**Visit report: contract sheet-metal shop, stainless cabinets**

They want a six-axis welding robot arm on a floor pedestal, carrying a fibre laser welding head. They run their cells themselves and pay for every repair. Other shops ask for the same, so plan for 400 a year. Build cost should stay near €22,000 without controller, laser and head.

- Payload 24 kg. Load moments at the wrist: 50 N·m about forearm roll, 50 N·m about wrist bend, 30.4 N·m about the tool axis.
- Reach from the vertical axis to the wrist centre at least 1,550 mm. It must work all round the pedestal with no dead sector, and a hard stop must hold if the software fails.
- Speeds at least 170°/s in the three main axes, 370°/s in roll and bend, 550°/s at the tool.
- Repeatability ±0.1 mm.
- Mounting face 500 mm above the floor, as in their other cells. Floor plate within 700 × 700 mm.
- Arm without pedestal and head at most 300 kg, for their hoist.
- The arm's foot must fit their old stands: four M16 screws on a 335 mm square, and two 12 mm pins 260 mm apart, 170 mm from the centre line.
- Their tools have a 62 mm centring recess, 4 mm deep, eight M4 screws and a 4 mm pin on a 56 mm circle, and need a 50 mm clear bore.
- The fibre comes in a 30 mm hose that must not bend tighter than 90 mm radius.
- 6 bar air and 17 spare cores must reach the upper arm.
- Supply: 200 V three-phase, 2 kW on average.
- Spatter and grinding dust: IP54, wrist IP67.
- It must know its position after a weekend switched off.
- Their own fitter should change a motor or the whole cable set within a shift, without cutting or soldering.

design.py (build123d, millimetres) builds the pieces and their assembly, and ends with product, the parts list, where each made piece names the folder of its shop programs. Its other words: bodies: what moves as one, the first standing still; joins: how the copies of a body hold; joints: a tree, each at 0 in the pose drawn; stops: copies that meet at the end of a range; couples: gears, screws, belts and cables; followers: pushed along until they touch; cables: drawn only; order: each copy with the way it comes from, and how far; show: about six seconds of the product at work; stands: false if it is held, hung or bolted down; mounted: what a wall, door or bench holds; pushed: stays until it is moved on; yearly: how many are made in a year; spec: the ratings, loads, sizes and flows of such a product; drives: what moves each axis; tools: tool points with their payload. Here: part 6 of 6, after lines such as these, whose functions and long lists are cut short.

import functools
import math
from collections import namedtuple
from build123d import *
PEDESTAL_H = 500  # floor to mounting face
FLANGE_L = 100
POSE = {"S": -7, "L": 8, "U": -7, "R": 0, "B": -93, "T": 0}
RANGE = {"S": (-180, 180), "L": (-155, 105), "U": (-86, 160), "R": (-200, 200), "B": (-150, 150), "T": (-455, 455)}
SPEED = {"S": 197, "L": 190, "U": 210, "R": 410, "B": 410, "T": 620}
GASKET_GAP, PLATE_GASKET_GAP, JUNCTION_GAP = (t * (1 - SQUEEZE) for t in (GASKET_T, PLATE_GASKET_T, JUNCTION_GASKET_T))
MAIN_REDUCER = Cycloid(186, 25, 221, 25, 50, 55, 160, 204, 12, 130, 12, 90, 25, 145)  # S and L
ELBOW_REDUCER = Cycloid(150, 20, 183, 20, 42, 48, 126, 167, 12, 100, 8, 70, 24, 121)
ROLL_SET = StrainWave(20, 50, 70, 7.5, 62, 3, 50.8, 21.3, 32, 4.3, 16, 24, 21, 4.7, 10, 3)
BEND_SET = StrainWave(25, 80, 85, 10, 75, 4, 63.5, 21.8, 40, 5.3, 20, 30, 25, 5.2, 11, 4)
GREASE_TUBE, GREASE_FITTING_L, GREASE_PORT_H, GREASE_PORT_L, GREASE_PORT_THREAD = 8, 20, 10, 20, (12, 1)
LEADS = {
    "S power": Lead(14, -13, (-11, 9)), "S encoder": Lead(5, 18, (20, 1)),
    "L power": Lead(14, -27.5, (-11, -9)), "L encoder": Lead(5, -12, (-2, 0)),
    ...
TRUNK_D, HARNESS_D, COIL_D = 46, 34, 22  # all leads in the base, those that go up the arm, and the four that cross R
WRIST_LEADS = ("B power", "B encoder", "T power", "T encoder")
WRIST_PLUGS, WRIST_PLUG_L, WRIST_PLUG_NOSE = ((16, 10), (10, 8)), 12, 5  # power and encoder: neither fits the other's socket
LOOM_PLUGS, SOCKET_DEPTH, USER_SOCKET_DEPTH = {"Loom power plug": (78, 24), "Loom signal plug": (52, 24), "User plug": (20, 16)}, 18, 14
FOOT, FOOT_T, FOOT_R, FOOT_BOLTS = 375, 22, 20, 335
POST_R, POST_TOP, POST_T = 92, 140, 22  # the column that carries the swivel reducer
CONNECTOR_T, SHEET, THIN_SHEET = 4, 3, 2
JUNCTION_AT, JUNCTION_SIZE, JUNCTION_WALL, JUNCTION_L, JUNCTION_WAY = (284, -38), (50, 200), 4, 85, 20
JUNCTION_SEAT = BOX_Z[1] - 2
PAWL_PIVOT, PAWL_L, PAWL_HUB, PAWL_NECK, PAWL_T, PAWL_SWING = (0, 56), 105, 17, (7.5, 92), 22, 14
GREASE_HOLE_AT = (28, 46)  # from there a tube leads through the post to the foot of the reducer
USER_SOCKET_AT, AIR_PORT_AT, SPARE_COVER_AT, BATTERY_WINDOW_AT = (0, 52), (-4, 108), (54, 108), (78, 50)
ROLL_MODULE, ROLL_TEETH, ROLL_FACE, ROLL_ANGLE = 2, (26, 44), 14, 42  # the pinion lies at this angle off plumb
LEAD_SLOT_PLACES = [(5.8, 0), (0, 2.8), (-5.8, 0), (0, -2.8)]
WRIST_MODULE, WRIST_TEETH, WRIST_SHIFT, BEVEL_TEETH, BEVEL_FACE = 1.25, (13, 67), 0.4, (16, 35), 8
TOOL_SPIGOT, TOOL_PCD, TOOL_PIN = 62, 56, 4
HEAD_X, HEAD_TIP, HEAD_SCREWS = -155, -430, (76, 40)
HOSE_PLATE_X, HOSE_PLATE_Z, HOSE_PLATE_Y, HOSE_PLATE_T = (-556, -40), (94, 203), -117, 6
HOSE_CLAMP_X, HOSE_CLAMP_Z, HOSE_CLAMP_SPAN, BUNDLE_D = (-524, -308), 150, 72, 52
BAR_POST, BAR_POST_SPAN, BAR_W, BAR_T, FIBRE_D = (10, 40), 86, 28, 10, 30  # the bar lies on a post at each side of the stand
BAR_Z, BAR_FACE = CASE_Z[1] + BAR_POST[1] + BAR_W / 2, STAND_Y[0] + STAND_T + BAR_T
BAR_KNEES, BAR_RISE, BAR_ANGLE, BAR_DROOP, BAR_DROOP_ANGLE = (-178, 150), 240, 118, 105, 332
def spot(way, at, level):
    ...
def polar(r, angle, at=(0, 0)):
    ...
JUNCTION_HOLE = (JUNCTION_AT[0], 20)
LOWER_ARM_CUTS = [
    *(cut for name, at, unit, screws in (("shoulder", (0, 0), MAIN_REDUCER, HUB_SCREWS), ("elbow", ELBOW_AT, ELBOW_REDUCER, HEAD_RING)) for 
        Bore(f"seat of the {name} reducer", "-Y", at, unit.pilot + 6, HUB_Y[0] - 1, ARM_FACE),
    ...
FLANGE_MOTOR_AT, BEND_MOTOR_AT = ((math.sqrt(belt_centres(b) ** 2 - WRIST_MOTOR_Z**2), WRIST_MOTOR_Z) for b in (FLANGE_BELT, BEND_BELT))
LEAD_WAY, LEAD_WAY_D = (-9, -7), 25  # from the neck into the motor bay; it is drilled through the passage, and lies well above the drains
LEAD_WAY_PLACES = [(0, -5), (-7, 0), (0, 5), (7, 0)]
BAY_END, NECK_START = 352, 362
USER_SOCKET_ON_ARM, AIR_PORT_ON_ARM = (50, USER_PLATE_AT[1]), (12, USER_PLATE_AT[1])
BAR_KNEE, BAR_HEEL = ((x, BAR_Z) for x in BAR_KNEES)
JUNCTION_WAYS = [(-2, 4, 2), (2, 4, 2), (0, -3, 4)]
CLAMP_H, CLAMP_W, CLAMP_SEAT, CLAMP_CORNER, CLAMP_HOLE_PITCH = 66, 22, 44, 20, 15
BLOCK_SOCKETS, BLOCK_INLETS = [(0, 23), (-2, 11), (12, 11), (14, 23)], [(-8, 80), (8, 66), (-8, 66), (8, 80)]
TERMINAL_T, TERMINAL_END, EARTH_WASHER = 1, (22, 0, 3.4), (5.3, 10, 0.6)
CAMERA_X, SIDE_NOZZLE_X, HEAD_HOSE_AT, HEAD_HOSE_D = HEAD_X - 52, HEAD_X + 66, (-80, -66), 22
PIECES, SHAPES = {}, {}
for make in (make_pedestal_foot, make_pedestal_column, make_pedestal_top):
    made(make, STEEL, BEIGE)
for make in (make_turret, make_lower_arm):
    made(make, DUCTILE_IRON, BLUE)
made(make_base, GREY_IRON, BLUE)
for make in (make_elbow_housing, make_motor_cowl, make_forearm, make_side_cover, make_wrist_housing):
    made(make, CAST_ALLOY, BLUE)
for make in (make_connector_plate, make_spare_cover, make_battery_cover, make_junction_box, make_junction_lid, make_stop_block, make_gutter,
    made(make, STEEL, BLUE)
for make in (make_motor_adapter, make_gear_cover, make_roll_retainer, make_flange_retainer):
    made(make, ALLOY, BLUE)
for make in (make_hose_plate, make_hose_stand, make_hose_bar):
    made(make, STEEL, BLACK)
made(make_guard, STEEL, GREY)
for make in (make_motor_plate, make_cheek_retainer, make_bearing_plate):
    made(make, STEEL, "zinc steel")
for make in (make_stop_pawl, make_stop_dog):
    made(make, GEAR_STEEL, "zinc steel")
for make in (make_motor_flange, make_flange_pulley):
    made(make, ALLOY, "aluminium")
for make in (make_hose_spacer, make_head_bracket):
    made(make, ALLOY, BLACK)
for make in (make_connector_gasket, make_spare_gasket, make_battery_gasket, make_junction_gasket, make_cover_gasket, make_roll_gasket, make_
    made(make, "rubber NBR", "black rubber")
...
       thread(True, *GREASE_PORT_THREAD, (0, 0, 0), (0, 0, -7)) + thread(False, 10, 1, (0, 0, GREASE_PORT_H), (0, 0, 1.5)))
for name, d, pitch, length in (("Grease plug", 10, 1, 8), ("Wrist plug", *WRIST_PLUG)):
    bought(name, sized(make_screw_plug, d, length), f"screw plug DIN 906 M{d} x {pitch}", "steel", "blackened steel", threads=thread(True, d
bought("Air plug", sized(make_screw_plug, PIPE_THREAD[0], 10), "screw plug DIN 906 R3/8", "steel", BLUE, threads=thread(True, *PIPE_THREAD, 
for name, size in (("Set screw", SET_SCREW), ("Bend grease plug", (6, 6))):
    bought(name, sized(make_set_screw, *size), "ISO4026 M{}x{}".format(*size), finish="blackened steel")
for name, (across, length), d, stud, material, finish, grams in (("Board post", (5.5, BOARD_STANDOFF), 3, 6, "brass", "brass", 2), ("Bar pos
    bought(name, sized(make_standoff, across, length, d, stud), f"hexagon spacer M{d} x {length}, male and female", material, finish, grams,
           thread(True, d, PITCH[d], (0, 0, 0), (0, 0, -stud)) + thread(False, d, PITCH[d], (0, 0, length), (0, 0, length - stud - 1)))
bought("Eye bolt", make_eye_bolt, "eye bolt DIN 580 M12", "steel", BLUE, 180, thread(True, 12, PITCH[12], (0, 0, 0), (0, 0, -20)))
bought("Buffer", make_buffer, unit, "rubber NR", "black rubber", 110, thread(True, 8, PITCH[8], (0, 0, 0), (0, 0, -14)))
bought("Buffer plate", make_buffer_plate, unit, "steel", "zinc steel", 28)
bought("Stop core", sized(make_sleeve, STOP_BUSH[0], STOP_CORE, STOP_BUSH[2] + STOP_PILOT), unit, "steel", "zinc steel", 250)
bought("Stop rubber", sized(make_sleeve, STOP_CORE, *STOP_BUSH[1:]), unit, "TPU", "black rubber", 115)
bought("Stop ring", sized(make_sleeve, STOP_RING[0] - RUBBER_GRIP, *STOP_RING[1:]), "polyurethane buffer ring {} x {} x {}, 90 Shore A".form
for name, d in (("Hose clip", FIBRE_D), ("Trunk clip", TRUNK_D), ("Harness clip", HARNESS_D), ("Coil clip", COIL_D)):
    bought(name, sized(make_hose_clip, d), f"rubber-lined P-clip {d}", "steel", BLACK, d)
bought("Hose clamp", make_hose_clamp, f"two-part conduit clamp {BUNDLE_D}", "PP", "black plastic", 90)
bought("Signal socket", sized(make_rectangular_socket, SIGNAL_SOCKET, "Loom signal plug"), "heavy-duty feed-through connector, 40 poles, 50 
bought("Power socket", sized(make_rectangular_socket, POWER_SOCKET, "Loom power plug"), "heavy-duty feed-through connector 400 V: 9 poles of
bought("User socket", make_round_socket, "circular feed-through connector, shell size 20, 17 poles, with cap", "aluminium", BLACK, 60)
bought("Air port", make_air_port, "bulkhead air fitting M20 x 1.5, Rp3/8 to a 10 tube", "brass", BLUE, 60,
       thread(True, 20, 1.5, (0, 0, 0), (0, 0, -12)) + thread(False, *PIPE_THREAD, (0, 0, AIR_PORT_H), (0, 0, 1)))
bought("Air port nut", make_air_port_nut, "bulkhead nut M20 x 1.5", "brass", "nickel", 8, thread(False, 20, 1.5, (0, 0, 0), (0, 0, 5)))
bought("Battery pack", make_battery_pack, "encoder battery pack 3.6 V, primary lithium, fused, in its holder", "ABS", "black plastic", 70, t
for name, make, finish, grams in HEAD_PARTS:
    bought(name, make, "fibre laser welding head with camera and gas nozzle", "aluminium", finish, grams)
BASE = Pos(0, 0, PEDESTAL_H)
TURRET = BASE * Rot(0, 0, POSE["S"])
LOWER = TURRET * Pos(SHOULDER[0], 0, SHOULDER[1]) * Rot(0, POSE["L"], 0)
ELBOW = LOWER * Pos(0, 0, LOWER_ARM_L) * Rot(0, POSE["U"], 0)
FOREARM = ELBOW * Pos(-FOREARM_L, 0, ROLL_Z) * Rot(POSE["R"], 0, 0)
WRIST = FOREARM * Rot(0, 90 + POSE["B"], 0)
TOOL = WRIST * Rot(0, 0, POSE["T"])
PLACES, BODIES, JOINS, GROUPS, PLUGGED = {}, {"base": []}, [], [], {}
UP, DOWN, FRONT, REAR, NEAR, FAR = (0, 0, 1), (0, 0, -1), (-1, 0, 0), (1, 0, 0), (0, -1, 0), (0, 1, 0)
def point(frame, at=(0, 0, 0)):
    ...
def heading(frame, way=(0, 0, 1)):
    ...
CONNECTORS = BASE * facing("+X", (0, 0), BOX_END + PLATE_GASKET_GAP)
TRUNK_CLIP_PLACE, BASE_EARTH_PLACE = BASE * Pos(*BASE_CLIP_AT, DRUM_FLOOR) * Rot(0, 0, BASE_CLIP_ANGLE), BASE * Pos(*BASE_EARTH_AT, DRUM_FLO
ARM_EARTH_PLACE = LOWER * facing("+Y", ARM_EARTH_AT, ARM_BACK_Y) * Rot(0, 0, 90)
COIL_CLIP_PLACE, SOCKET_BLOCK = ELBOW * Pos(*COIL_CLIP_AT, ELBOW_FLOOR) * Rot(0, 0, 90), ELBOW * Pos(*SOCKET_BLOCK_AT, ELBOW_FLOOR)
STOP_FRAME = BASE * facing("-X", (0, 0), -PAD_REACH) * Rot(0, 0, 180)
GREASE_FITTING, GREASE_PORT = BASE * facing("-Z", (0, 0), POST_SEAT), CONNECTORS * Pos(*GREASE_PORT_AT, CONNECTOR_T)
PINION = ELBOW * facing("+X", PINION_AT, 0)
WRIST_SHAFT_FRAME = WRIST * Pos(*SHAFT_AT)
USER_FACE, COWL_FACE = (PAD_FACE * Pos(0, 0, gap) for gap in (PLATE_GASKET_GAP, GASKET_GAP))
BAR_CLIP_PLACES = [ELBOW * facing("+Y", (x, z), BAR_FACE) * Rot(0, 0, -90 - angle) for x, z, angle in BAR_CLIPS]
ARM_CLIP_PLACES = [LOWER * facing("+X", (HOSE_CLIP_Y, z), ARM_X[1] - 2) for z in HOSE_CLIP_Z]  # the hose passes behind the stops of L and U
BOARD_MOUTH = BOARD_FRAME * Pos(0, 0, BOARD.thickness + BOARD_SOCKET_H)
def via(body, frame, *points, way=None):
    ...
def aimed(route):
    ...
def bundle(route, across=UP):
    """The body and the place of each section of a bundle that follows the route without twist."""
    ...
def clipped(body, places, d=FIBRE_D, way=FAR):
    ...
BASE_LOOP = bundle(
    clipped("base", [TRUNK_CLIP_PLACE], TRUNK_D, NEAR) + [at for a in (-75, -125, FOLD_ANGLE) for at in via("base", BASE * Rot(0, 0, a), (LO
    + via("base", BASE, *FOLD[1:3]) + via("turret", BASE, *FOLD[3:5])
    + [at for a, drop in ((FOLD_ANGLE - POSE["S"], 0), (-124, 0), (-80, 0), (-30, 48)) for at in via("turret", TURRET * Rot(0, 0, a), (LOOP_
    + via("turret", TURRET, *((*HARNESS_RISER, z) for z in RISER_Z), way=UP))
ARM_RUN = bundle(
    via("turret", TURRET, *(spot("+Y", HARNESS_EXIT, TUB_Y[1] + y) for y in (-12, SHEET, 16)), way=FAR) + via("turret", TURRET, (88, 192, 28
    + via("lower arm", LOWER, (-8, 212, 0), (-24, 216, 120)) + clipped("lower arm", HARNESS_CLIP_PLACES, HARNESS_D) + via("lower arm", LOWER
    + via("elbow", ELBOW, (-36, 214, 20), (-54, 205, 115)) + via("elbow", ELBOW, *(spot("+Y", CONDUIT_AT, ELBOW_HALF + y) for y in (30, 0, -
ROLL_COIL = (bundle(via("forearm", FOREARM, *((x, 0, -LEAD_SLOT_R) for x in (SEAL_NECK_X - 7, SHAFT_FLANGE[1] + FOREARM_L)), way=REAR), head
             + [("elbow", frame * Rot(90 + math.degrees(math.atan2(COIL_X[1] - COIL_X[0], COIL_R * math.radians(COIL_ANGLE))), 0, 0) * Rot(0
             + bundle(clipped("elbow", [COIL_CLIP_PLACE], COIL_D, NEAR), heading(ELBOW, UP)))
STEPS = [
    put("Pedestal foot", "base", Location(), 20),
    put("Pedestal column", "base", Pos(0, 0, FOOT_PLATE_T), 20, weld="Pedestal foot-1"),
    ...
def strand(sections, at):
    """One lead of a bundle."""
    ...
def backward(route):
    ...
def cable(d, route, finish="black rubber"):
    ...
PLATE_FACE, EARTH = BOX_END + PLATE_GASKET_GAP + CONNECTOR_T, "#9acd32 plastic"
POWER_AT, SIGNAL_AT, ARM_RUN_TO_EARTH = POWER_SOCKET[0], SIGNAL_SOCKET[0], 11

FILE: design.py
# The way of each lead from the end of its bundle to its plug, on the turret, in the elbow, and in the forearm's bay.
TURRET_TAILS = {
    "S power": [(131, -12, 253), (78, -36, 303)],
    "S encoder": [(147, 37, 282), (120, 31, 334), (88, 14, 381)],
    "L power": [(142, -33, 273), (75, -95, 284), (6, -98, 306), (-29, -94, 388)],
    "L encoder": [(136, -29, 284), (81, -77, 294), (23, -104, 306), (-36, -108, 348), (-70, -126, 410)],
}
ELBOW_TAILS = {
    "U power": [(-62, 19, 199), (-66, -48, 181), (-87, -64, 132), (-104, -12, 72), (-90, -9, 22)],
    "U encoder": [(-62, -1, 187), (-67, -47, 157), (-73, -69, 98), (-60, -81, 57)],
    "R power": [(-47, 22, 202), (-34, -31, 181)],
    "R encoder": [(-40, 30, 186), (-45, -20, 179)],
    "B power": [(-23, 43, 188)],
    "B encoder": [(-29, 51, 167)],
    "T power": [(-22, 39, 170)],
    "T encoder": [(-45, 43, 177)],
    "user": [(-20, 36, 198), (10, 2, 193), (37, -31, 184)],
    "air": [(-54, 44, 189), (-33, 8, 195), (0, -34, 185)],
}
BAY_TAILS = {
    "B encoder": [(344, -19, -8), (334, -36, -13)],
    "T power": [(334, -15, 0), (305, -57, 8), (274, -63, 9), (256, -52, 5), (245, -8, -10), (234, 4, -13)],
    "T encoder": [(325, -14, -2), (304, -49, 11), (277, -58, 13), (256, -41, 7), (250, -12, -2), (243, 18, -10)],
}


def from_socket(at, rise, depth=SOCKET_DEPTH + WRIST_PLUG_L):
    return via("base", BASE, (PLATE_FACE - depth, at[0], at[1] + rise), way=FRONT)


def harness_lead(name, end, socket=None, finish="black rubber"):
    """From the base to the turret or the elbow. socket: its place and depth, if it isn't one of the two main sockets."""
    lead = LEADS[name]
    at, depth = socket or (POWER_AT if name.endswith("power") else SIGNAL_AT, SOCKET_DEPTH + WRIST_PLUG_L)
    onward = strand(ARM_RUN, lead.arm) + via("elbow", ELBOW, *ELBOW_TAILS.get(name, ())) if lead.arm else via("turret", TURRET, *TURRET_TAILS[name])
    return cable(lead.d, from_socket(at, lead.pin, depth) + strand(BASE_LOOP, lead.trunk) + onward + end, finish)


def forearm_lead(n, name):
    """From the socket block to a wrist motor, with a plug at each end."""
    start = via("elbow", SOCKET_BLOCK, (-WRIST_PLUG_L, *BLOCK_SOCKETS[n]), way=FRONT) + backward(strand(ROLL_COIL, LEAD_SLOT_PLACES[n]))
    seal = via("forearm", FOREARM * Pos(0, *LEAD_WAY), *((x, *LEAD_WAY_PLACES[n]) for x in (NECK_START, BAY_END)), way=FRONT)
    return cable(LEADS[name].d, start + seal + via("forearm", FOREARM, *BAY_TAILS.get(name, ())) + PLUGGED[name])


def into_terminal(body, place):
    return via(body, place, TERMINAL_END, way=FRONT)


def through_junction(n, way):
    return via("base", BASE * Pos(*JUNCTION_HOLE, JUNCTION_SEAT - 5), *((*JUNCTION_WAYS[n][:2], k * way[2]) for k in (-10, 10)), way=way)


BUNDLE_Y, SLEEVE_MOUTH = HOSE_PLATE_Y - HOSE_PLATE_T - CLAMP_H / 2, (-222, 138)
# The cell's hose crosses under the bar's drooping end, and is lashed to it there.
LASHING = ELBOW * Pos(BAR_HEEL[0], BAR_FACE - BAR_T / 2, BAR_Z) * Rot(0, -BAR_DROOP_ANGLE, 0) * Pos(BAR_DROOP - 22, 0, 0)
HOSE_END = via("elbow", LASHING, (0, 0, -(BAR_W + FIBRE_D) / 2 - 1), way=NEAR)
SAGGING_HOSES = ((10, 0, "blue plastic", 4), (10, 9, "red plastic", 4), (12, 19, "#1f5c3a plastic", 3))  # diameter, place in the row, finish, and the point at which it is coupled
DRESS_HOSE_D, LOWEST_HOSE, SLEEVE_TOP = 28, 30, (-126, -50, 38)
SLEEVE = via("elbow", ELBOW, (SLEEVE_MOUTH[0], BUNDLE_Y, SLEEVE_MOUTH[1])) + via("elbow", ELBOW, *((x + i * CLAMP_W / 2, BUNDLE_Y, HOSE_CLAMP_Z) for x in HOSE_CLAMP_X[::-1] for i in (1, -1)), way=FRONT)


def sagging_hose(k):
    return aimed(HOSE_END + via("elbow", ELBOW, (197, -122, 188 - 0.4 * k), (158, -158, 150 - 1.4 * k), (112, -170, 91 - 2 * k), (56, -174, 8 - 1.4 * k), (4, -178, -32 - k), (-44, -178, -50 - k / 2),
                                (-96 - k / 2, -174, -20 - k / 2), (-138 - k, -168, 55 - k), (-184 - k / 2, BUNDLE_Y, 120 - 1.2 * k), (SLEEVE_MOUTH[0] - 10, BUNDLE_Y, 150 - 0.7 * k)))


def tie(body, place, w, h):
    """A strap round whatever runs along the place's z."""
    return cable(2.5, via(body, place, *((w / 2 * c, h / 2 * s, 0) for c, s in (polar(1, a) for a in range(0, 391, 30)))), "black plastic")


# Supply rails, all from the controller, which holds the breaker, the fuses and the two-channel stop circuit that cuts the drives and drops the brakes:
# - 200 V three-phase from six amplifiers, through the power socket. Steady and peak: S and L 21 and 47 A on loose 4 mm2 cores in a braid, U 8.7 and 22.5 A on 1.5 mm2,
#   all on the 50 A poles; R, B and T 2.8 and 8.5 A on 0.5 mm2. At top speed the three large motors give back 160 V; they reach it in bursts, and at less than rated torque.
# - Earth, from the power socket's earth pin to screws of their own in the base and the lower arm, and by a core of each motor's lead to its frame and its link.
# - 24 V, 3 A from the brake driver, in the same leads, to the six brakes.
# - 5 V, 1 A and serial data, through the signal socket, to the six encoders.
# - 3.6 V, under 1 mA from the battery pack, through the battery board's fuse and diode to the signal socket's pins, keeps the encoders' count.
# - The user's 17 cores (24 V, 2.7 A each) and a 6 bar air tube run from the connector plate to the user plate.
# The cell's own leads to the two main sockets are left out
CABLES = [
    *(harness_lead(f"{axis} {kind}", PLUGGED[f"{axis} {kind}"]) for axis in "SLUR" for kind in ("power", "encoder")),
    *(harness_lead(name, via("elbow", SOCKET_BLOCK, (-WRIST_PLUG_L, *at), way=REAR)) for name, at in zip(WRIST_LEADS, BLOCK_INLETS)),
    *(forearm_lead(n, name) for n, name in enumerate(WRIST_LEADS)),
    harness_lead("user", via("elbow", USER_FACE, (*USER_SOCKET_ON_ARM, SHEET - USER_SOCKET_DEPTH - WRIST_PLUG_L), way=UP), (USER_SOCKET_AT, USER_SOCKET_DEPTH + WRIST_PLUG_L)),
    harness_lead("air", via("elbow", USER_FACE, (*AIR_PORT_ON_ARM, SHEET - 22), way=UP), (AIR_PORT_AT, 22), "blue plastic"),
    cable(4, from_socket(POWER_AT, -36.5) + into_terminal("base", BASE_EARTH_PLACE), EARTH),
    cable(4, from_socket(POWER_AT, LEADS["earth"].pin) + strand(BASE_LOOP, LEADS["earth"].trunk) + strand(ARM_RUN[:ARM_RUN_TO_EARTH], LEADS["earth"].arm) + into_terminal("lower arm", ARM_EARTH_PLACE), EARTH),
    # a greased steel guide spring round the trunk carries the loop, and keeps the leads off the castings
    cable(TRUNK_D + 3, strand(BASE_LOOP[1:-1], (0, 0)), "steel"),
    # S's grease goes in under the reducer, and the old grease comes out on top, at a plug of the motor adapter
    cable(GREASE_TUBE, via("base", GREASE_FITTING, (0, 0, GREASE_FITTING_L), way=UP) + via("base", BASE, *((x, *GREASE_HOLE_AT) for x in (POST_R - 24, POST_R + 10)), way=REAR)
          + via("base", BASE, (180, 46, 48), (226, 88, 84)) + via("base", GREASE_PORT, (0, 0, -GREASE_PORT_L), way=UP), "white plastic"),
    # battery pack to board, and board to signal socket
    *(cable(2, via("base", BASE, (PLATE_FACE + PLATE_GASKET_GAP - 20, BATTERY_WINDOW_AT[0] + 8 * i, BATTERY_WINDOW_AT[1]), way=FRONT) + via("base", BASE, (JUNCTION_HOLE[0] - 4, 68 + 8 * i, 62)) + through_junction(n, UP)
            + via("base", BASE, (JUNCTION_HOLE[0] + 2 * i, 2, 182)) + via("base", BASE, (JUNCTION_HOLE[0] + 1.25 * i, -18, 157), way=DOWN), finish) for n, i, finish in ((0, -1, "red plastic"), (1, 1, "black plastic"))),
    cable(4, via("base", BOARD_MOUTH, (0, 0, WRIST_PLUG_L), way=UP) + via("base", BASE, (JUNCTION_AT[0], -22, 210)) + through_junction(2, DOWN) + via("base", BASE, (276, 4, 112), (246, -58, 112), (256, -102, 102)) + backward(from_socket(SIGNAL_AT, 23.5))),
    # the laser's fibre in its hose, which the camera's lead leaves at the top of the bar; the laser, the chiller and the gas bottle stand apart
    # From the last clip to the head both bow out to the far side, which gives them the slack for R's whole range
    cable(FIBRE_D, via("base", BASE, (760, -80, FIBRE_D / 2 - PEDESTAL_H), (620, -80, -330), (540, -80, 150), (432, -80, 478), (377, -75, 704), (333, -70, 929))
          + via("elbow", ELBOW, (340, -44, -70), (332, -41, 90), (306, -41, 192)) + clipped("elbow", BAR_CLIP_PLACES[:1], way=NEAR) + via("elbow", ELBOW, (150, -41, 292)) + clipped("elbow", BAR_CLIP_PLACES[1:2], way=NEAR)
          + via("elbow", ELBOW, (-110, -41, 310), (-184, -41, 354)) + clipped("elbow", BAR_CLIP_PLACES[2:], way=NEAR)
          + via("elbow", ELBOW, (-332, -15, 544), (-464, 89, 528), (-665, 247, 445)) + via("flange", TOOL, (-39, 268, 290), (-155, 157, 328), (-179, 45, 274)) + via("flange", TOOL, (HEAD_X, 0, 125), way=DOWN)),
    cable(14, clipped("elbow", BAR_CLIP_PLACES[3:], way=NEAR)[1:] + via("elbow", ELBOW, (-366, -9, 532), (-491, 96, 502), (-643, 220, 435))
          + via("flange", TOOL, (-37, 250, 276), (-203, 120, 302), (-221, 25, 179), (-213, 3, 96)) + via("flange", TOOL, (CAMERA_X, 0, 30), way=DOWN)),
    # gas, air and water climb the lower arm in one hose, part at the bar's end, and sag to the sleeve on the hose plate
    cable(FIBRE_D, via("base", BASE, (560, 170, FIBRE_D / 2 - PEDESTAL_H), (420, 165, -380), (376, 160, 0)) + via("turret", TURRET, (342, 150, 248), (335, 140, 395), (285, 150, 452), (228, 165, 432), (166, 188, 384), (96, 204, 348), (14, 224, 346), (-66, 246, 404))
          + via("lower arm", LOWER, (34, 254, 10), (34, 246, 110), (50, 214, 196)) + clipped("lower arm", ARM_CLIP_PLACES) + via("lower arm", LOWER, (53, 198, 570), (72, 192, 650))
          + via("elbow", ELBOW, (118, 160, -6), (168, 104, 104), (200, 30, 180)) + HOSE_END),
    tie("elbow", LASHING * Pos(0, 0, -FIBRE_D / 2) * Rot(0, 0, 45) * Rot(90, 0, 0), 50, 72),
    *(hose for d, k, finish, n in SAGGING_HOSES for route in [sagging_hose(k)]
      for hose in (cable(d + 2, route[:n + 1]), cable(d + 6, route[n:n + 2], "nickel"), cable(d, route[n + 1:], finish))),  # from the cell, its quick coupling, and on to the head
    cable(20, sagging_hose(LOWEST_HOSE)),
    *(tie("elbow", bundle(sagging_hose(LOWEST_HOSE / 2 + 2), heading(ELBOW, FAR))[n][1], 30, across) for n, across in ((7, 42), (8, 56))),
    # One hose takes them on over the wrist. Its belly, which hangs toward the near side, gives it 700 from the clamp to the nozzle, where a straight wrist needs 685.
    # The clamps hold only the sleeve. The hose slides in that, and for wider moves draws up to 240 more out of the sag
    cable(BUNDLE_D, SLEEVE),
    cable(DRESS_HOSE_D, SLEEVE + via("flange", TOOL, (155, -162, -64), (115, -250, -247), (88, -242, -308), (51, -202, -348), (-29, -82, -362), (SIDE_NOZZLE_X + 16, -16, -406))),
    cable(5, via("flange", TOOL, (130, -236, -196), (146, -240, -226), (136, -240, -262), (104, -244, -278))),  # a spare sensor lead, taped back to the hose
    # from the nozzle they climb the head in one sleeve, and loop to their fittings: gas, water and the sensors' leads
    cable(HEAD_HOSE_D, via("flange", TOOL, (SIDE_NOZZLE_X + 4, -25, -404), (-82, -36, -320), (-80, -58, -230)) + via("flange", TOOL, *((*HEAD_HOSE_AT, z) for z in (-152, -98)), way=UP) + via("flange", TOOL, (-96, -60, -24), SLEEVE_TOP)),
    *(cable(8, via("flange", TOOL, SLEEVE_TOP, (-197, y - 8, 108 - drop), (-282, y - 4, 155 - drop), (-341, y, 162 - drop), (-361, y, 128 - drop), (-315, y + 4, 86 - drop), (-248, y + 8, 55 - drop), (HEAD_X - 16, -8, 24 - drop)), "red plastic")
      for y, drop in ((-40, 0), (-31, 9))),
    cable(6, via("flange", TOOL, SLEEVE_TOP, (-190, -38, 72), (-248, -24, 96), (-296, -28, 130), (-334, -16, 138), (-330, 4, 110), (-267, -2, 82), (-216, -16, 54), (HEAD_X - 16, -6, 40)), "#2e8b6a plastic"),
    cable(6, via("flange", TOOL, (HEAD_X + 4, 19, 100), (-176, 30, 156), (-268, 14, 180), (-330, 8, 162), (-290, 0, 102), (-244, -16, 53), (-248, -28, -9), (-222, -32, -48), (HEAD_X - 24, -14, -50)), "blue plastic"),
    cable(8, via("flange", TOOL, (HEAD_X - 12, -16, 80), (-235, -30, 88), (-318, -35, 27), (-358, -35, -88), (-319, -35, -167), (-255, -26, -155), (CAMERA_X - 18, -10, -122)), "#1f5c3a plastic"),
    # the fibre socket's dust cap, on its tether
    cable(4, via("flange", TOOL, (HEAD_X - 18, -4, 56), (-214, -18, 70), (-220, -22, 100), (-165, -24, 110), (-110, -22, 101)), "white plastic"),
    cable(14, via("flange", TOOL, (-110, -22, 101), (-90, -21, 97)), "white plastic"),
]


# ================================================================ axes and drives
def hinge(name, fixed, moves, frame, way=UP):
    joint = {"name": name, "type": "hinge", "on": fixed, "moves": moves, "at": point(frame), "axis": heading(frame, way)}
    return {**joint, "range": [end - POSE[name] for end in RANGE[name]]} if name in RANGE else joint


JOINTS = [
    hinge("S", "base", "turret", TURRET), hinge("L", "turret", "lower arm", LOWER, FAR), hinge("U", "lower arm", "elbow", ELBOW, FAR),
    hinge("R", "elbow", "forearm", FOREARM, REAR), hinge("B", "forearm", "wrist", WRIST, FAR), hinge("T", "wrist", "flange", TOOL),
    hinge("S rotor", "turret", "S rotor", TURRET), hinge("L rotor", "turret", "L rotor", LOWER, FAR), hinge("U rotor", "elbow", "U rotor", ELBOW, FAR),
    hinge("R pinion", "elbow", "R pinion", PINION), hinge("R rotor", "elbow", "R rotor", PINION),
    hinge("B input", "forearm", "B input", FOREARM, FAR), hinge("B rotor", "forearm", "B rotor", FOREARM * Pos(spot("+Y", BEND_MOTOR_AT, 0)), FAR),
    hinge("T shaft", "wrist", "T shaft", WRIST_SHAFT_FRAME), hinge("T input", "wrist", "T input", WRIST, FAR), hinge("T rotor", "forearm", "T rotor", FOREARM * Pos(spot("+Y", FLANGE_MOTOR_AT, 0)), FAR),
    {**hinge("pawl", "base", "pawl", STOP_FRAME * Pos(*PAWL_PIVOT)), "range": [-2 * PAWL_SWING, 0]},
]
STOPS = [{"joint": "pawl", "at": at, "between": ["Stop pawl-1", pin]} for at, pin in zip(JOINTS[-1]["range"], ("Pawl pin-2", "Pawl pin-3"))]
COUPLES = [
    {"follows": "S rotor", "drive": "S", "ratio": -MAIN_REDUCER.ratio, "between": ["Main input gear-1", "Main reducer carrier-1"], "unit": True},
    {"follows": "L rotor", "drive": "L", "ratio": MAIN_REDUCER.ratio, "between": ["Main input gear-2", "Main reducer carrier-2"], "unit": True},
    {"follows": "U rotor", "drive": "U", "ratio": -ELBOW_REDUCER.ratio, "between": ["Elbow input gear-1", "Elbow reducer carrier-1"], "unit": True},
    {"follows": "R pinion", "drive": "R", "ratio": -ROLL_TEETH[1] / ROLL_TEETH[0], "between": ["Roll pinion-1", "Roll gear-1"]},
    {"follows": "R rotor", "drive": "R pinion", "ratio": -ROLL_SET.ratio, "between": ["Roll wave generator-1", "Roll gearhead flexspline-1"], "unit": True},
    {"follows": "B input", "drive": "B", "ratio": BEND_SET.ratio + 1, "between": ["Bend wave generator-1", "Bend circular spline-1"], "unit": True},
    {"follows": "B rotor", "drive": "B input", "between": ["Bend pulley-1", "Bend input pulley-1"], "belt": "Bend belt-1"},
    {"follows": "T shaft", "drive": "T", "ratio": -WRIST_TEETH[1] / WRIST_TEETH[0], "between": ["Wrist shaft-1", "Flange-1"]},
    {"follows": "T input", "drive": "T shaft", "ratio": -BEVEL_TEETH[1] / BEVEL_TEETH[0], "between": ["Bevel pinion-1", "Bevel wheel-1"]},
    # T's belt runs on the forearm, so bending the wrist turns the flange too, by 1 in 11, and the controller takes that out
    {"follows": "T rotor", "drive": "T input", "between": ["Flange motor pulley-1", "Flange pulley-1"], "belt": "Flange belt-1"},
]

# Rated and peak torque at the joint: no more than the reducer's rating, nor the motor's torque times the ratio at 80% efficiency.
# The controller limits B's peak for its screws and T's for its bevel teeth.
DRIVES = [{"joint": axis, "by": [f"{size} motor stator-{k}", f"{size} motor rotor-{k}"], "rated": rated, "peak": peak, "speed": SPEED[axis], "brake": True, **({"with": "B"} if axis == "T" else {})}
          for axis, size, k, rated, peak in (("S", "Main", 1, 1225, 3000), ("L", "Main", 2, 1225, 3000), ("U", "Elbow", 1, 520, 1350), ("R", "Wrist", 3, 54, 120), ("B", "Wrist", 2, 63, 120), ("T", "Wrist", 1, 42, 75))]
SHOW = [
    {"move": {"L": 10, "U": 12, "B": 30}, "seconds": 0.8},
    {"move": {"S": 40, "R": 35, "T": -60}, "seconds": 1},
    {"move": {"L": -22, "U": 22, "R": 0, "B": 0, "T": -40}, "seconds": 1},
    {"move": {"S": -30, "T": 30}, "seconds": 1.8, "steady": True},
    {"move": {"L": 10, "U": 5, "B": 45, "R": -40}, "seconds": 0.8},
    {"move": {"S": 0, "L": 0, "U": 0, "R": 0, "B": 0, "T": 0}, "seconds": 1},
]
WRIST_LOADS = {"R": 50, "B": 50, "T": 30.4}
ROBOT_KG, PEDESTAL_KG, HEAD_KG = 268, 135, 12  # the pedestal, and the head with its hose carriers, are estimates


def copies(name):
    piece = SHAPES[name]()
    return [place * piece for place in PLACES[name]]


if __name__ == "__main__":
    assembly = Compound(children=[
        *copies("Pedestal foot"),  # Pedestal foot
        *copies("Pedestal column"),  # Pedestal column
        *copies("Pedestal top"),  # Pedestal top
        *copies("Turret"),  # Turret
        *copies("Lower arm"),  # Lower arm
        *copies("Base"),  # Base
        *copies("Elbow housing"),  # Elbow housing
        *copies("Motor cowl"),  # Motor cowl
        *copies("Forearm"),  # Forearm
        *copies("Side cover"),  # Side cover
        *copies("Wrist housing"),  # Wrist housing
        *copies("Connector plate"),  # Connector plate
        *copies("Spare cover"),  # Spare cover
        *copies("Battery cover"),  # Battery cover
        *copies("Junction box"),  # Junction box
        *copies("Junction lid"),  # Junction lid
        *copies("Stop block"),  # Stop block
        *copies("Gutter"),  # Gutter
        *copies("Arm cover"),  # Arm cover
        *copies("User plate"),  # User plate
        *copies("Hatch cover"),  # Hatch cover
        *copies("Gear plate"),  # Gear plate
        *copies("Motor adapter"),  # Motor adapter
        *copies("Gear cover"),  # Gear cover
        *copies("Roll retainer"),  # Roll retainer
        *copies("Flange retainer"),  # Flange retainer
        *copies("Hose plate"),  # Hose plate
        *copies("Hose stand"),  # Hose stand
        *copies("Hose bar"),  # Hose bar
        *copies("Guard"),  # Guard
        *copies("Motor plate"),  # Motor plate
        *copies("Cheek retainer"),  # Cheek retainer
        *copies("Bearing plate"),  # Bearing plate
        *copies("Stop pawl"),  # Stop pawl
        *copies("Stop dog"),  # Stop dog
        *copies("Motor flange"),  # Motor flange
        *copies("Flange pulley"),  # Flange pulley
        *copies("Hose spacer"),  # Hose spacer
        *copies("Head bracket"),  # Head bracket
        *copies("Connector gasket"),  # Connector gasket
        *copies("Spare gasket"),  # Spare gasket
        *copies("Battery gasket"),  # Battery gasket
        *copies("Junction gasket"),  # Junction gasket
        *copies("Cover gasket"),  # Cover gasket
        *copies("Roll gasket"),  # Roll gasket
        *copies("Flange gasket"),  # Flange gasket
        *copies("User gasket"),  # User gasket
        *copies("Hatch gasket"),  # Hatch gasket
        *copies("Cowl gasket"),  # Cowl gasket
        *copies("Cowl seal"),  # Cowl seal
        *copies("Trunnion"),  # Trunnion
        *copies("Spacer ring"),  # Spacer ring
        *copies("Cheek ring"),  # Cheek ring
        *copies("Eccentric sleeve"),  # Eccentric sleeve
        *copies("Bend journal"),  # Bend journal
        *copies("Bend shaft"),  # Bend shaft
        *copies("Gearhead housing"),  # Gearhead housing
        *copies("Pinion cap"),  # Pinion cap
        *copies("Roll gear"),  # Roll gear
        *copies("Roll pinion"),  # Roll pinion
        *copies("Wrist shaft"),  # Wrist shaft
        *copies("Flange"),  # Flange
        *copies("Flange nut"),  # Flange nut
        *copies("Roll shaft"),  # Roll shaft
        *copies("Roll nut"),  # Roll nut
        *copies("Battery board"),  # Battery board
        *copies("Main motor stator"),  # Main motor stator
        *copies("Main motor brake"),  # Main motor brake
        *copies("Main motor encoder"),  # Main motor encoder
        *copies("Main motor rotor"),  # Main motor rotor
        *copies("Elbow motor stator"),  # Elbow motor stator
        *copies("Elbow motor brake"),  # Elbow motor brake
        *copies("Elbow motor encoder"),  # Elbow motor encoder
        *copies("Elbow motor rotor"),  # Elbow motor rotor
        *copies("Wrist motor stator"),  # Wrist motor stator
        *copies("Wrist motor brake"),  # Wrist motor brake
        *copies("Wrist motor encoder"),  # Wrist motor encoder
        *copies("Wrist motor rotor"),  # Wrist motor rotor
        *copies("Power plug"),  # Power plug
        *copies("Long power plug"),  # Long power plug
        *copies("Elbow power plug"),  # Elbow power plug
        *copies("Signal plug"),  # Signal plug
        *copies("Small power plug"),  # Small power plug
        *copies("Small signal plug"),  # Small signal plug
        *copies("Loom power plug"),  # Loom power plug
        *copies("Loom signal plug"),  # Loom signal plug
        *copies("User plug"),  # User plug
        *copies("Socket block"),  # Socket block
        *copies("Board socket"),  # Board socket
        *copies("Main reducer case"),  # Main reducer case
        *copies("Main reducer carrier"),  # Main reducer carrier
        *copies("Main input gear"),  # Main input gear
        *copies("Elbow reducer case"),  # Elbow reducer case
        *copies("Elbow reducer carrier"),  # Elbow reducer carrier
        *copies("Elbow input gear"),  # Elbow input gear
        *copies("Main O-ring"),  # Main O-ring
        *copies("Elbow O-ring"),  # Elbow O-ring
        *copies("Main face O-ring"),  # Main face O-ring
        *copies("Elbow face O-ring"),  # Elbow face O-ring
        *copies("Adapter O-ring"),  # Adapter O-ring
        *copies("Bend O-ring"),  # Bend O-ring
        *copies("Trunnion O-ring"),  # Trunnion O-ring
        *copies("Cheek O-ring"),  # Cheek O-ring
        *copies("Passage O-ring"),  # Passage O-ring
        *copies("Roll circular spline"),  # Roll circular spline
        *copies("Roll gearhead flexspline"),  # Roll gearhead flexspline
        *copies("Roll wave generator"),  # Roll wave generator
        *copies("Bend circular spline"),  # Bend circular spline
        *copies("Bend reducer flexspline"),  # Bend reducer flexspline
        *copies("Bend wave generator"),  # Bend wave generator
        *copies("Bevel pinion"),  # Bevel pinion
        *copies("Bevel wheel"),  # Bevel wheel
        *copies("Bend belt"),  # Bend belt
        *copies("Flange belt"),  # Flange belt
        *copies("Bend pulley"),  # Bend pulley
        *copies("Flange motor pulley"),  # Flange motor pulley
        *copies("Bend input pulley"),  # Bend input pulley
        *copies("Roll bearing inner ring"),  # Roll bearing inner ring
        *copies("Roll bearing outer ring"),  # Roll bearing outer ring
        *copies("Tail bearing inner ring"),  # Tail bearing inner ring
        *copies("Tail bearing outer ring"),  # Tail bearing outer ring
        *copies("Flange bearing inner ring"),  # Flange bearing inner ring
        *copies("Flange bearing outer ring"),  # Flange bearing outer ring
        *copies("Cheek bearing inner ring"),  # Cheek bearing inner ring
        *copies("Cheek bearing outer ring"),  # Cheek bearing outer ring
        *copies("Bend bearing inner ring"),  # Bend bearing inner ring
        *copies("Bend bearing outer ring"),  # Bend bearing outer ring
        *copies("Pinion bearing inner ring"),  # Pinion bearing inner ring
        *copies("Pinion bearing outer ring"),  # Pinion bearing outer ring
        *copies("Shaft bearing inner ring"),  # Shaft bearing inner ring
        *copies("Shaft bearing outer ring"),  # Shaft bearing outer ring
        *copies("Input bearing inner ring"),  # Input bearing inner ring
        *copies("Input bearing outer ring"),  # Input bearing outer ring
        *copies("Gearhead bearing inner ring"),  # Gearhead bearing inner ring
        *copies("Gearhead bearing outer ring"),  # Gearhead bearing outer ring
        *copies("Cover bearing inner ring"),  # Cover bearing inner ring
        *copies("Cover bearing outer ring"),  # Cover bearing outer ring
        *copies("Needle bearing"),  # Needle bearing
        *copies("Motor seal"),  # Motor seal
        *copies("Roll seal"),  # Roll seal
        *copies("Flange seal"),  # Flange seal
        *copies("Neck seal"),  # Neck seal
        *copies("Bend seal"),  # Bend seal
        *copies("Cheek seal"),  # Cheek seal
        *copies("Input seal"),  # Input seal
        *copies("End cap"),  # End cap
        *copies("Skirt seal"),  # Skirt seal
        *copies("Grommet"),  # Grommet
        *copies("Elbow grommet"),  # Elbow grommet
        *copies("Junction grommet"),  # Junction grommet
        *copies("Riser bush"),  # Riser bush
        *copies("Grease tube bush"),  # Grease tube bush
        *copies("Lead bush"),  # Lead bush
        *copies("Lead seal"),  # Lead seal
        *copies("Wear sleeve"),  # Wear sleeve
        *copies("Wheel shim"),  # Wheel shim
        *copies("Pinion shim"),  # Pinion shim
        *copies("Cap shim"),  # Cap shim
        *copies("Earth terminal"),  # Earth terminal
        *copies("Earth washer"),  # Earth washer
        *copies("Pinion washer"),  # Pinion washer
        *copies("End washer"),  # End washer
        *copies("Stop washer"),  # Stop washer
        *copies("Foot washer"),  # Foot washer
        *copies("Roll key"),  # Roll key
        *copies("Shaft key"),  # Shaft key
        *copies("Pinion key"),  # Pinion key
        *copies("Pulley key"),  # Pulley key
        *copies("Base dowel"),  # Base dowel
        *copies("Gear case dowel"),  # Gear case dowel
        *copies("Cap dowel"),  # Cap dowel
        *copies("Roll dowel"),  # Roll dowel
        *copies("Hose plate dowel"),  # Hose plate dowel
        *copies("Tool dowel"),  # Tool dowel
        *copies("Pawl pin"),  # Pawl pin
        *copies("Grease fitting"),  # Grease fitting
        *copies("Grease port"),  # Grease port
        *copies("Grease plug"),  # Grease plug
        *copies("Wrist plug"),  # Wrist plug
        *copies("Air plug"),  # Air plug
        *copies("Set screw"),  # Set screw
        *copies("Bend grease plug"),  # Bend grease plug
        *copies("Board post"),  # Board post
        *copies("Bar post"),  # Bar post
        *copies("Eye bolt"),  # Eye bolt
        *copies("Buffer"),  # Buffer
        *copies("Buffer plate"),  # Buffer plate
        *copies("Stop core"),  # Stop core
        *copies("Stop rubber"),  # Stop rubber
        *copies("Stop ring"),  # Stop ring
        *copies("Hose clip"),  # Hose clip
        *copies("Trunk clip"),  # Trunk clip
        *copies("Harness clip"),  # Harness clip
        *copies("Coil clip"),  # Coil clip
        *copies("Hose clamp"),  # Hose clamp
        *copies("Signal socket"),  # Signal socket
        *copies("Power socket"),  # Power socket
        *copies("User socket"),  # User socket
        *copies("Air port"),  # Air port
        *copies("Air port nut"),  # Air port nut
        *copies("Battery pack"),  # Battery pack
        *copies("Laser head"),  # Laser head
        *copies("Head camera"),  # Head camera
        *copies("Fibre plug"),  # Fibre plug
        *copies("Side nozzle"),  # Side nozzle
        *copies("Nozzle cap"),  # Nozzle cap
        *copies("Head hose holder"),  # Head hose holder
        *copies("Screw M3x6"),  # Screw M3x6
        *copies("Screw M3x8"),  # Screw M3x8
        *copies("Screw M3x10"),  # Screw M3x10
        *copies("Screw M3x20"),  # Screw M3x20
        *copies("Screw M4x8"),  # Screw M4x8
        *copies("Screw M4x10"),  # Screw M4x10
        *copies("Screw M4x12"),  # Screw M4x12
        *copies("Screw M4x16"),  # Screw M4x16
        *copies("Screw M4x25"),  # Screw M4x25
        *copies("Screw M5x10"),  # Screw M5x10
        *copies("Screw M5x12"),  # Screw M5x12
        *copies("Screw M5x16"),  # Screw M5x16
        *copies("Screw M5x20"),  # Screw M5x20
        *copies("Screw M5x40"),  # Screw M5x40
        *copies("Screw M5x45"),  # Screw M5x45
        *copies("Screw M5x100"),  # Screw M5x100
        *copies("Screw M6x10"),  # Screw M6x10
        *copies("Screw M6x12"),  # Screw M6x12
        *copies("Screw M6x16"),  # Screw M6x16
        *copies("Screw M6x20"),  # Screw M6x20
        *copies("Screw M6x30"),  # Screw M6x30
        *copies("Screw M6x40"),  # Screw M6x40
        *copies("Screw M6x50"),  # Screw M6x50
        *copies("Screw M8x25"),  # Screw M8x25
        *copies("Screw M8x40"),  # Screw M8x40
        *copies("Screw M10x35"),  # Screw M10x35
        *copies("Screw M10x40"),  # Screw M10x40
        *copies("Screw M12x16"),  # Screw M12x16
        *copies("Screw M16x50"),  # Screw M16x50
        *copies("Screw M16x80"),  # Screw M16x80
    ])

product = {
    "name": "Six-axis welding robot, 24 kg payload",
    "yearly": 400,
    "pieces": PIECES,
    "bodies": BODIES,
    "joins": JOINS,
    "joints": JOINTS,
    "couples": COUPLES,
    "stops": STOPS,
    "followers": [{"joint": "pawl", "between": ["Stop pawl-1", "Stop dog-1"], "pushed": True}],
    "drives": DRIVES,
    "tools": [{"on": "Flange-1", "at": point(TOOL, (0, 0, -FLANGE_L)), "payload_kg": 24}],  # the head and its bracket are part of that load
    "cables": CABLES,
    "order": GROUPS + STEPS,
    "show": SHOW,
    "stands": False,
    "mounted": ["Pedestal foot-1"],
    "spec": {"grams": 1000 * (ROBOT_KG + PEDESTAL_KG + HEAD_KG), "volts": 200, "watts": 2000, "ip": 54,
             "flows": [{"of": "air", "bar": 6, "in": point(CONNECTORS, (*AIR_PORT_AT, CONNECTOR_T + 2)), "out": point(USER_FACE, (*AIR_PORT_ON_ARM, SHEET + 2)), "bore": 6.5}],
             "loads": [{"joint": axis, "newton_metres": torque} for axis, torque in WRIST_LOADS.items()], "mates": [["Flange-1", f"PCD {TOOL_PCD}"], ["Base-1", f"holes {FOOT_BOLTS}"]]},
}
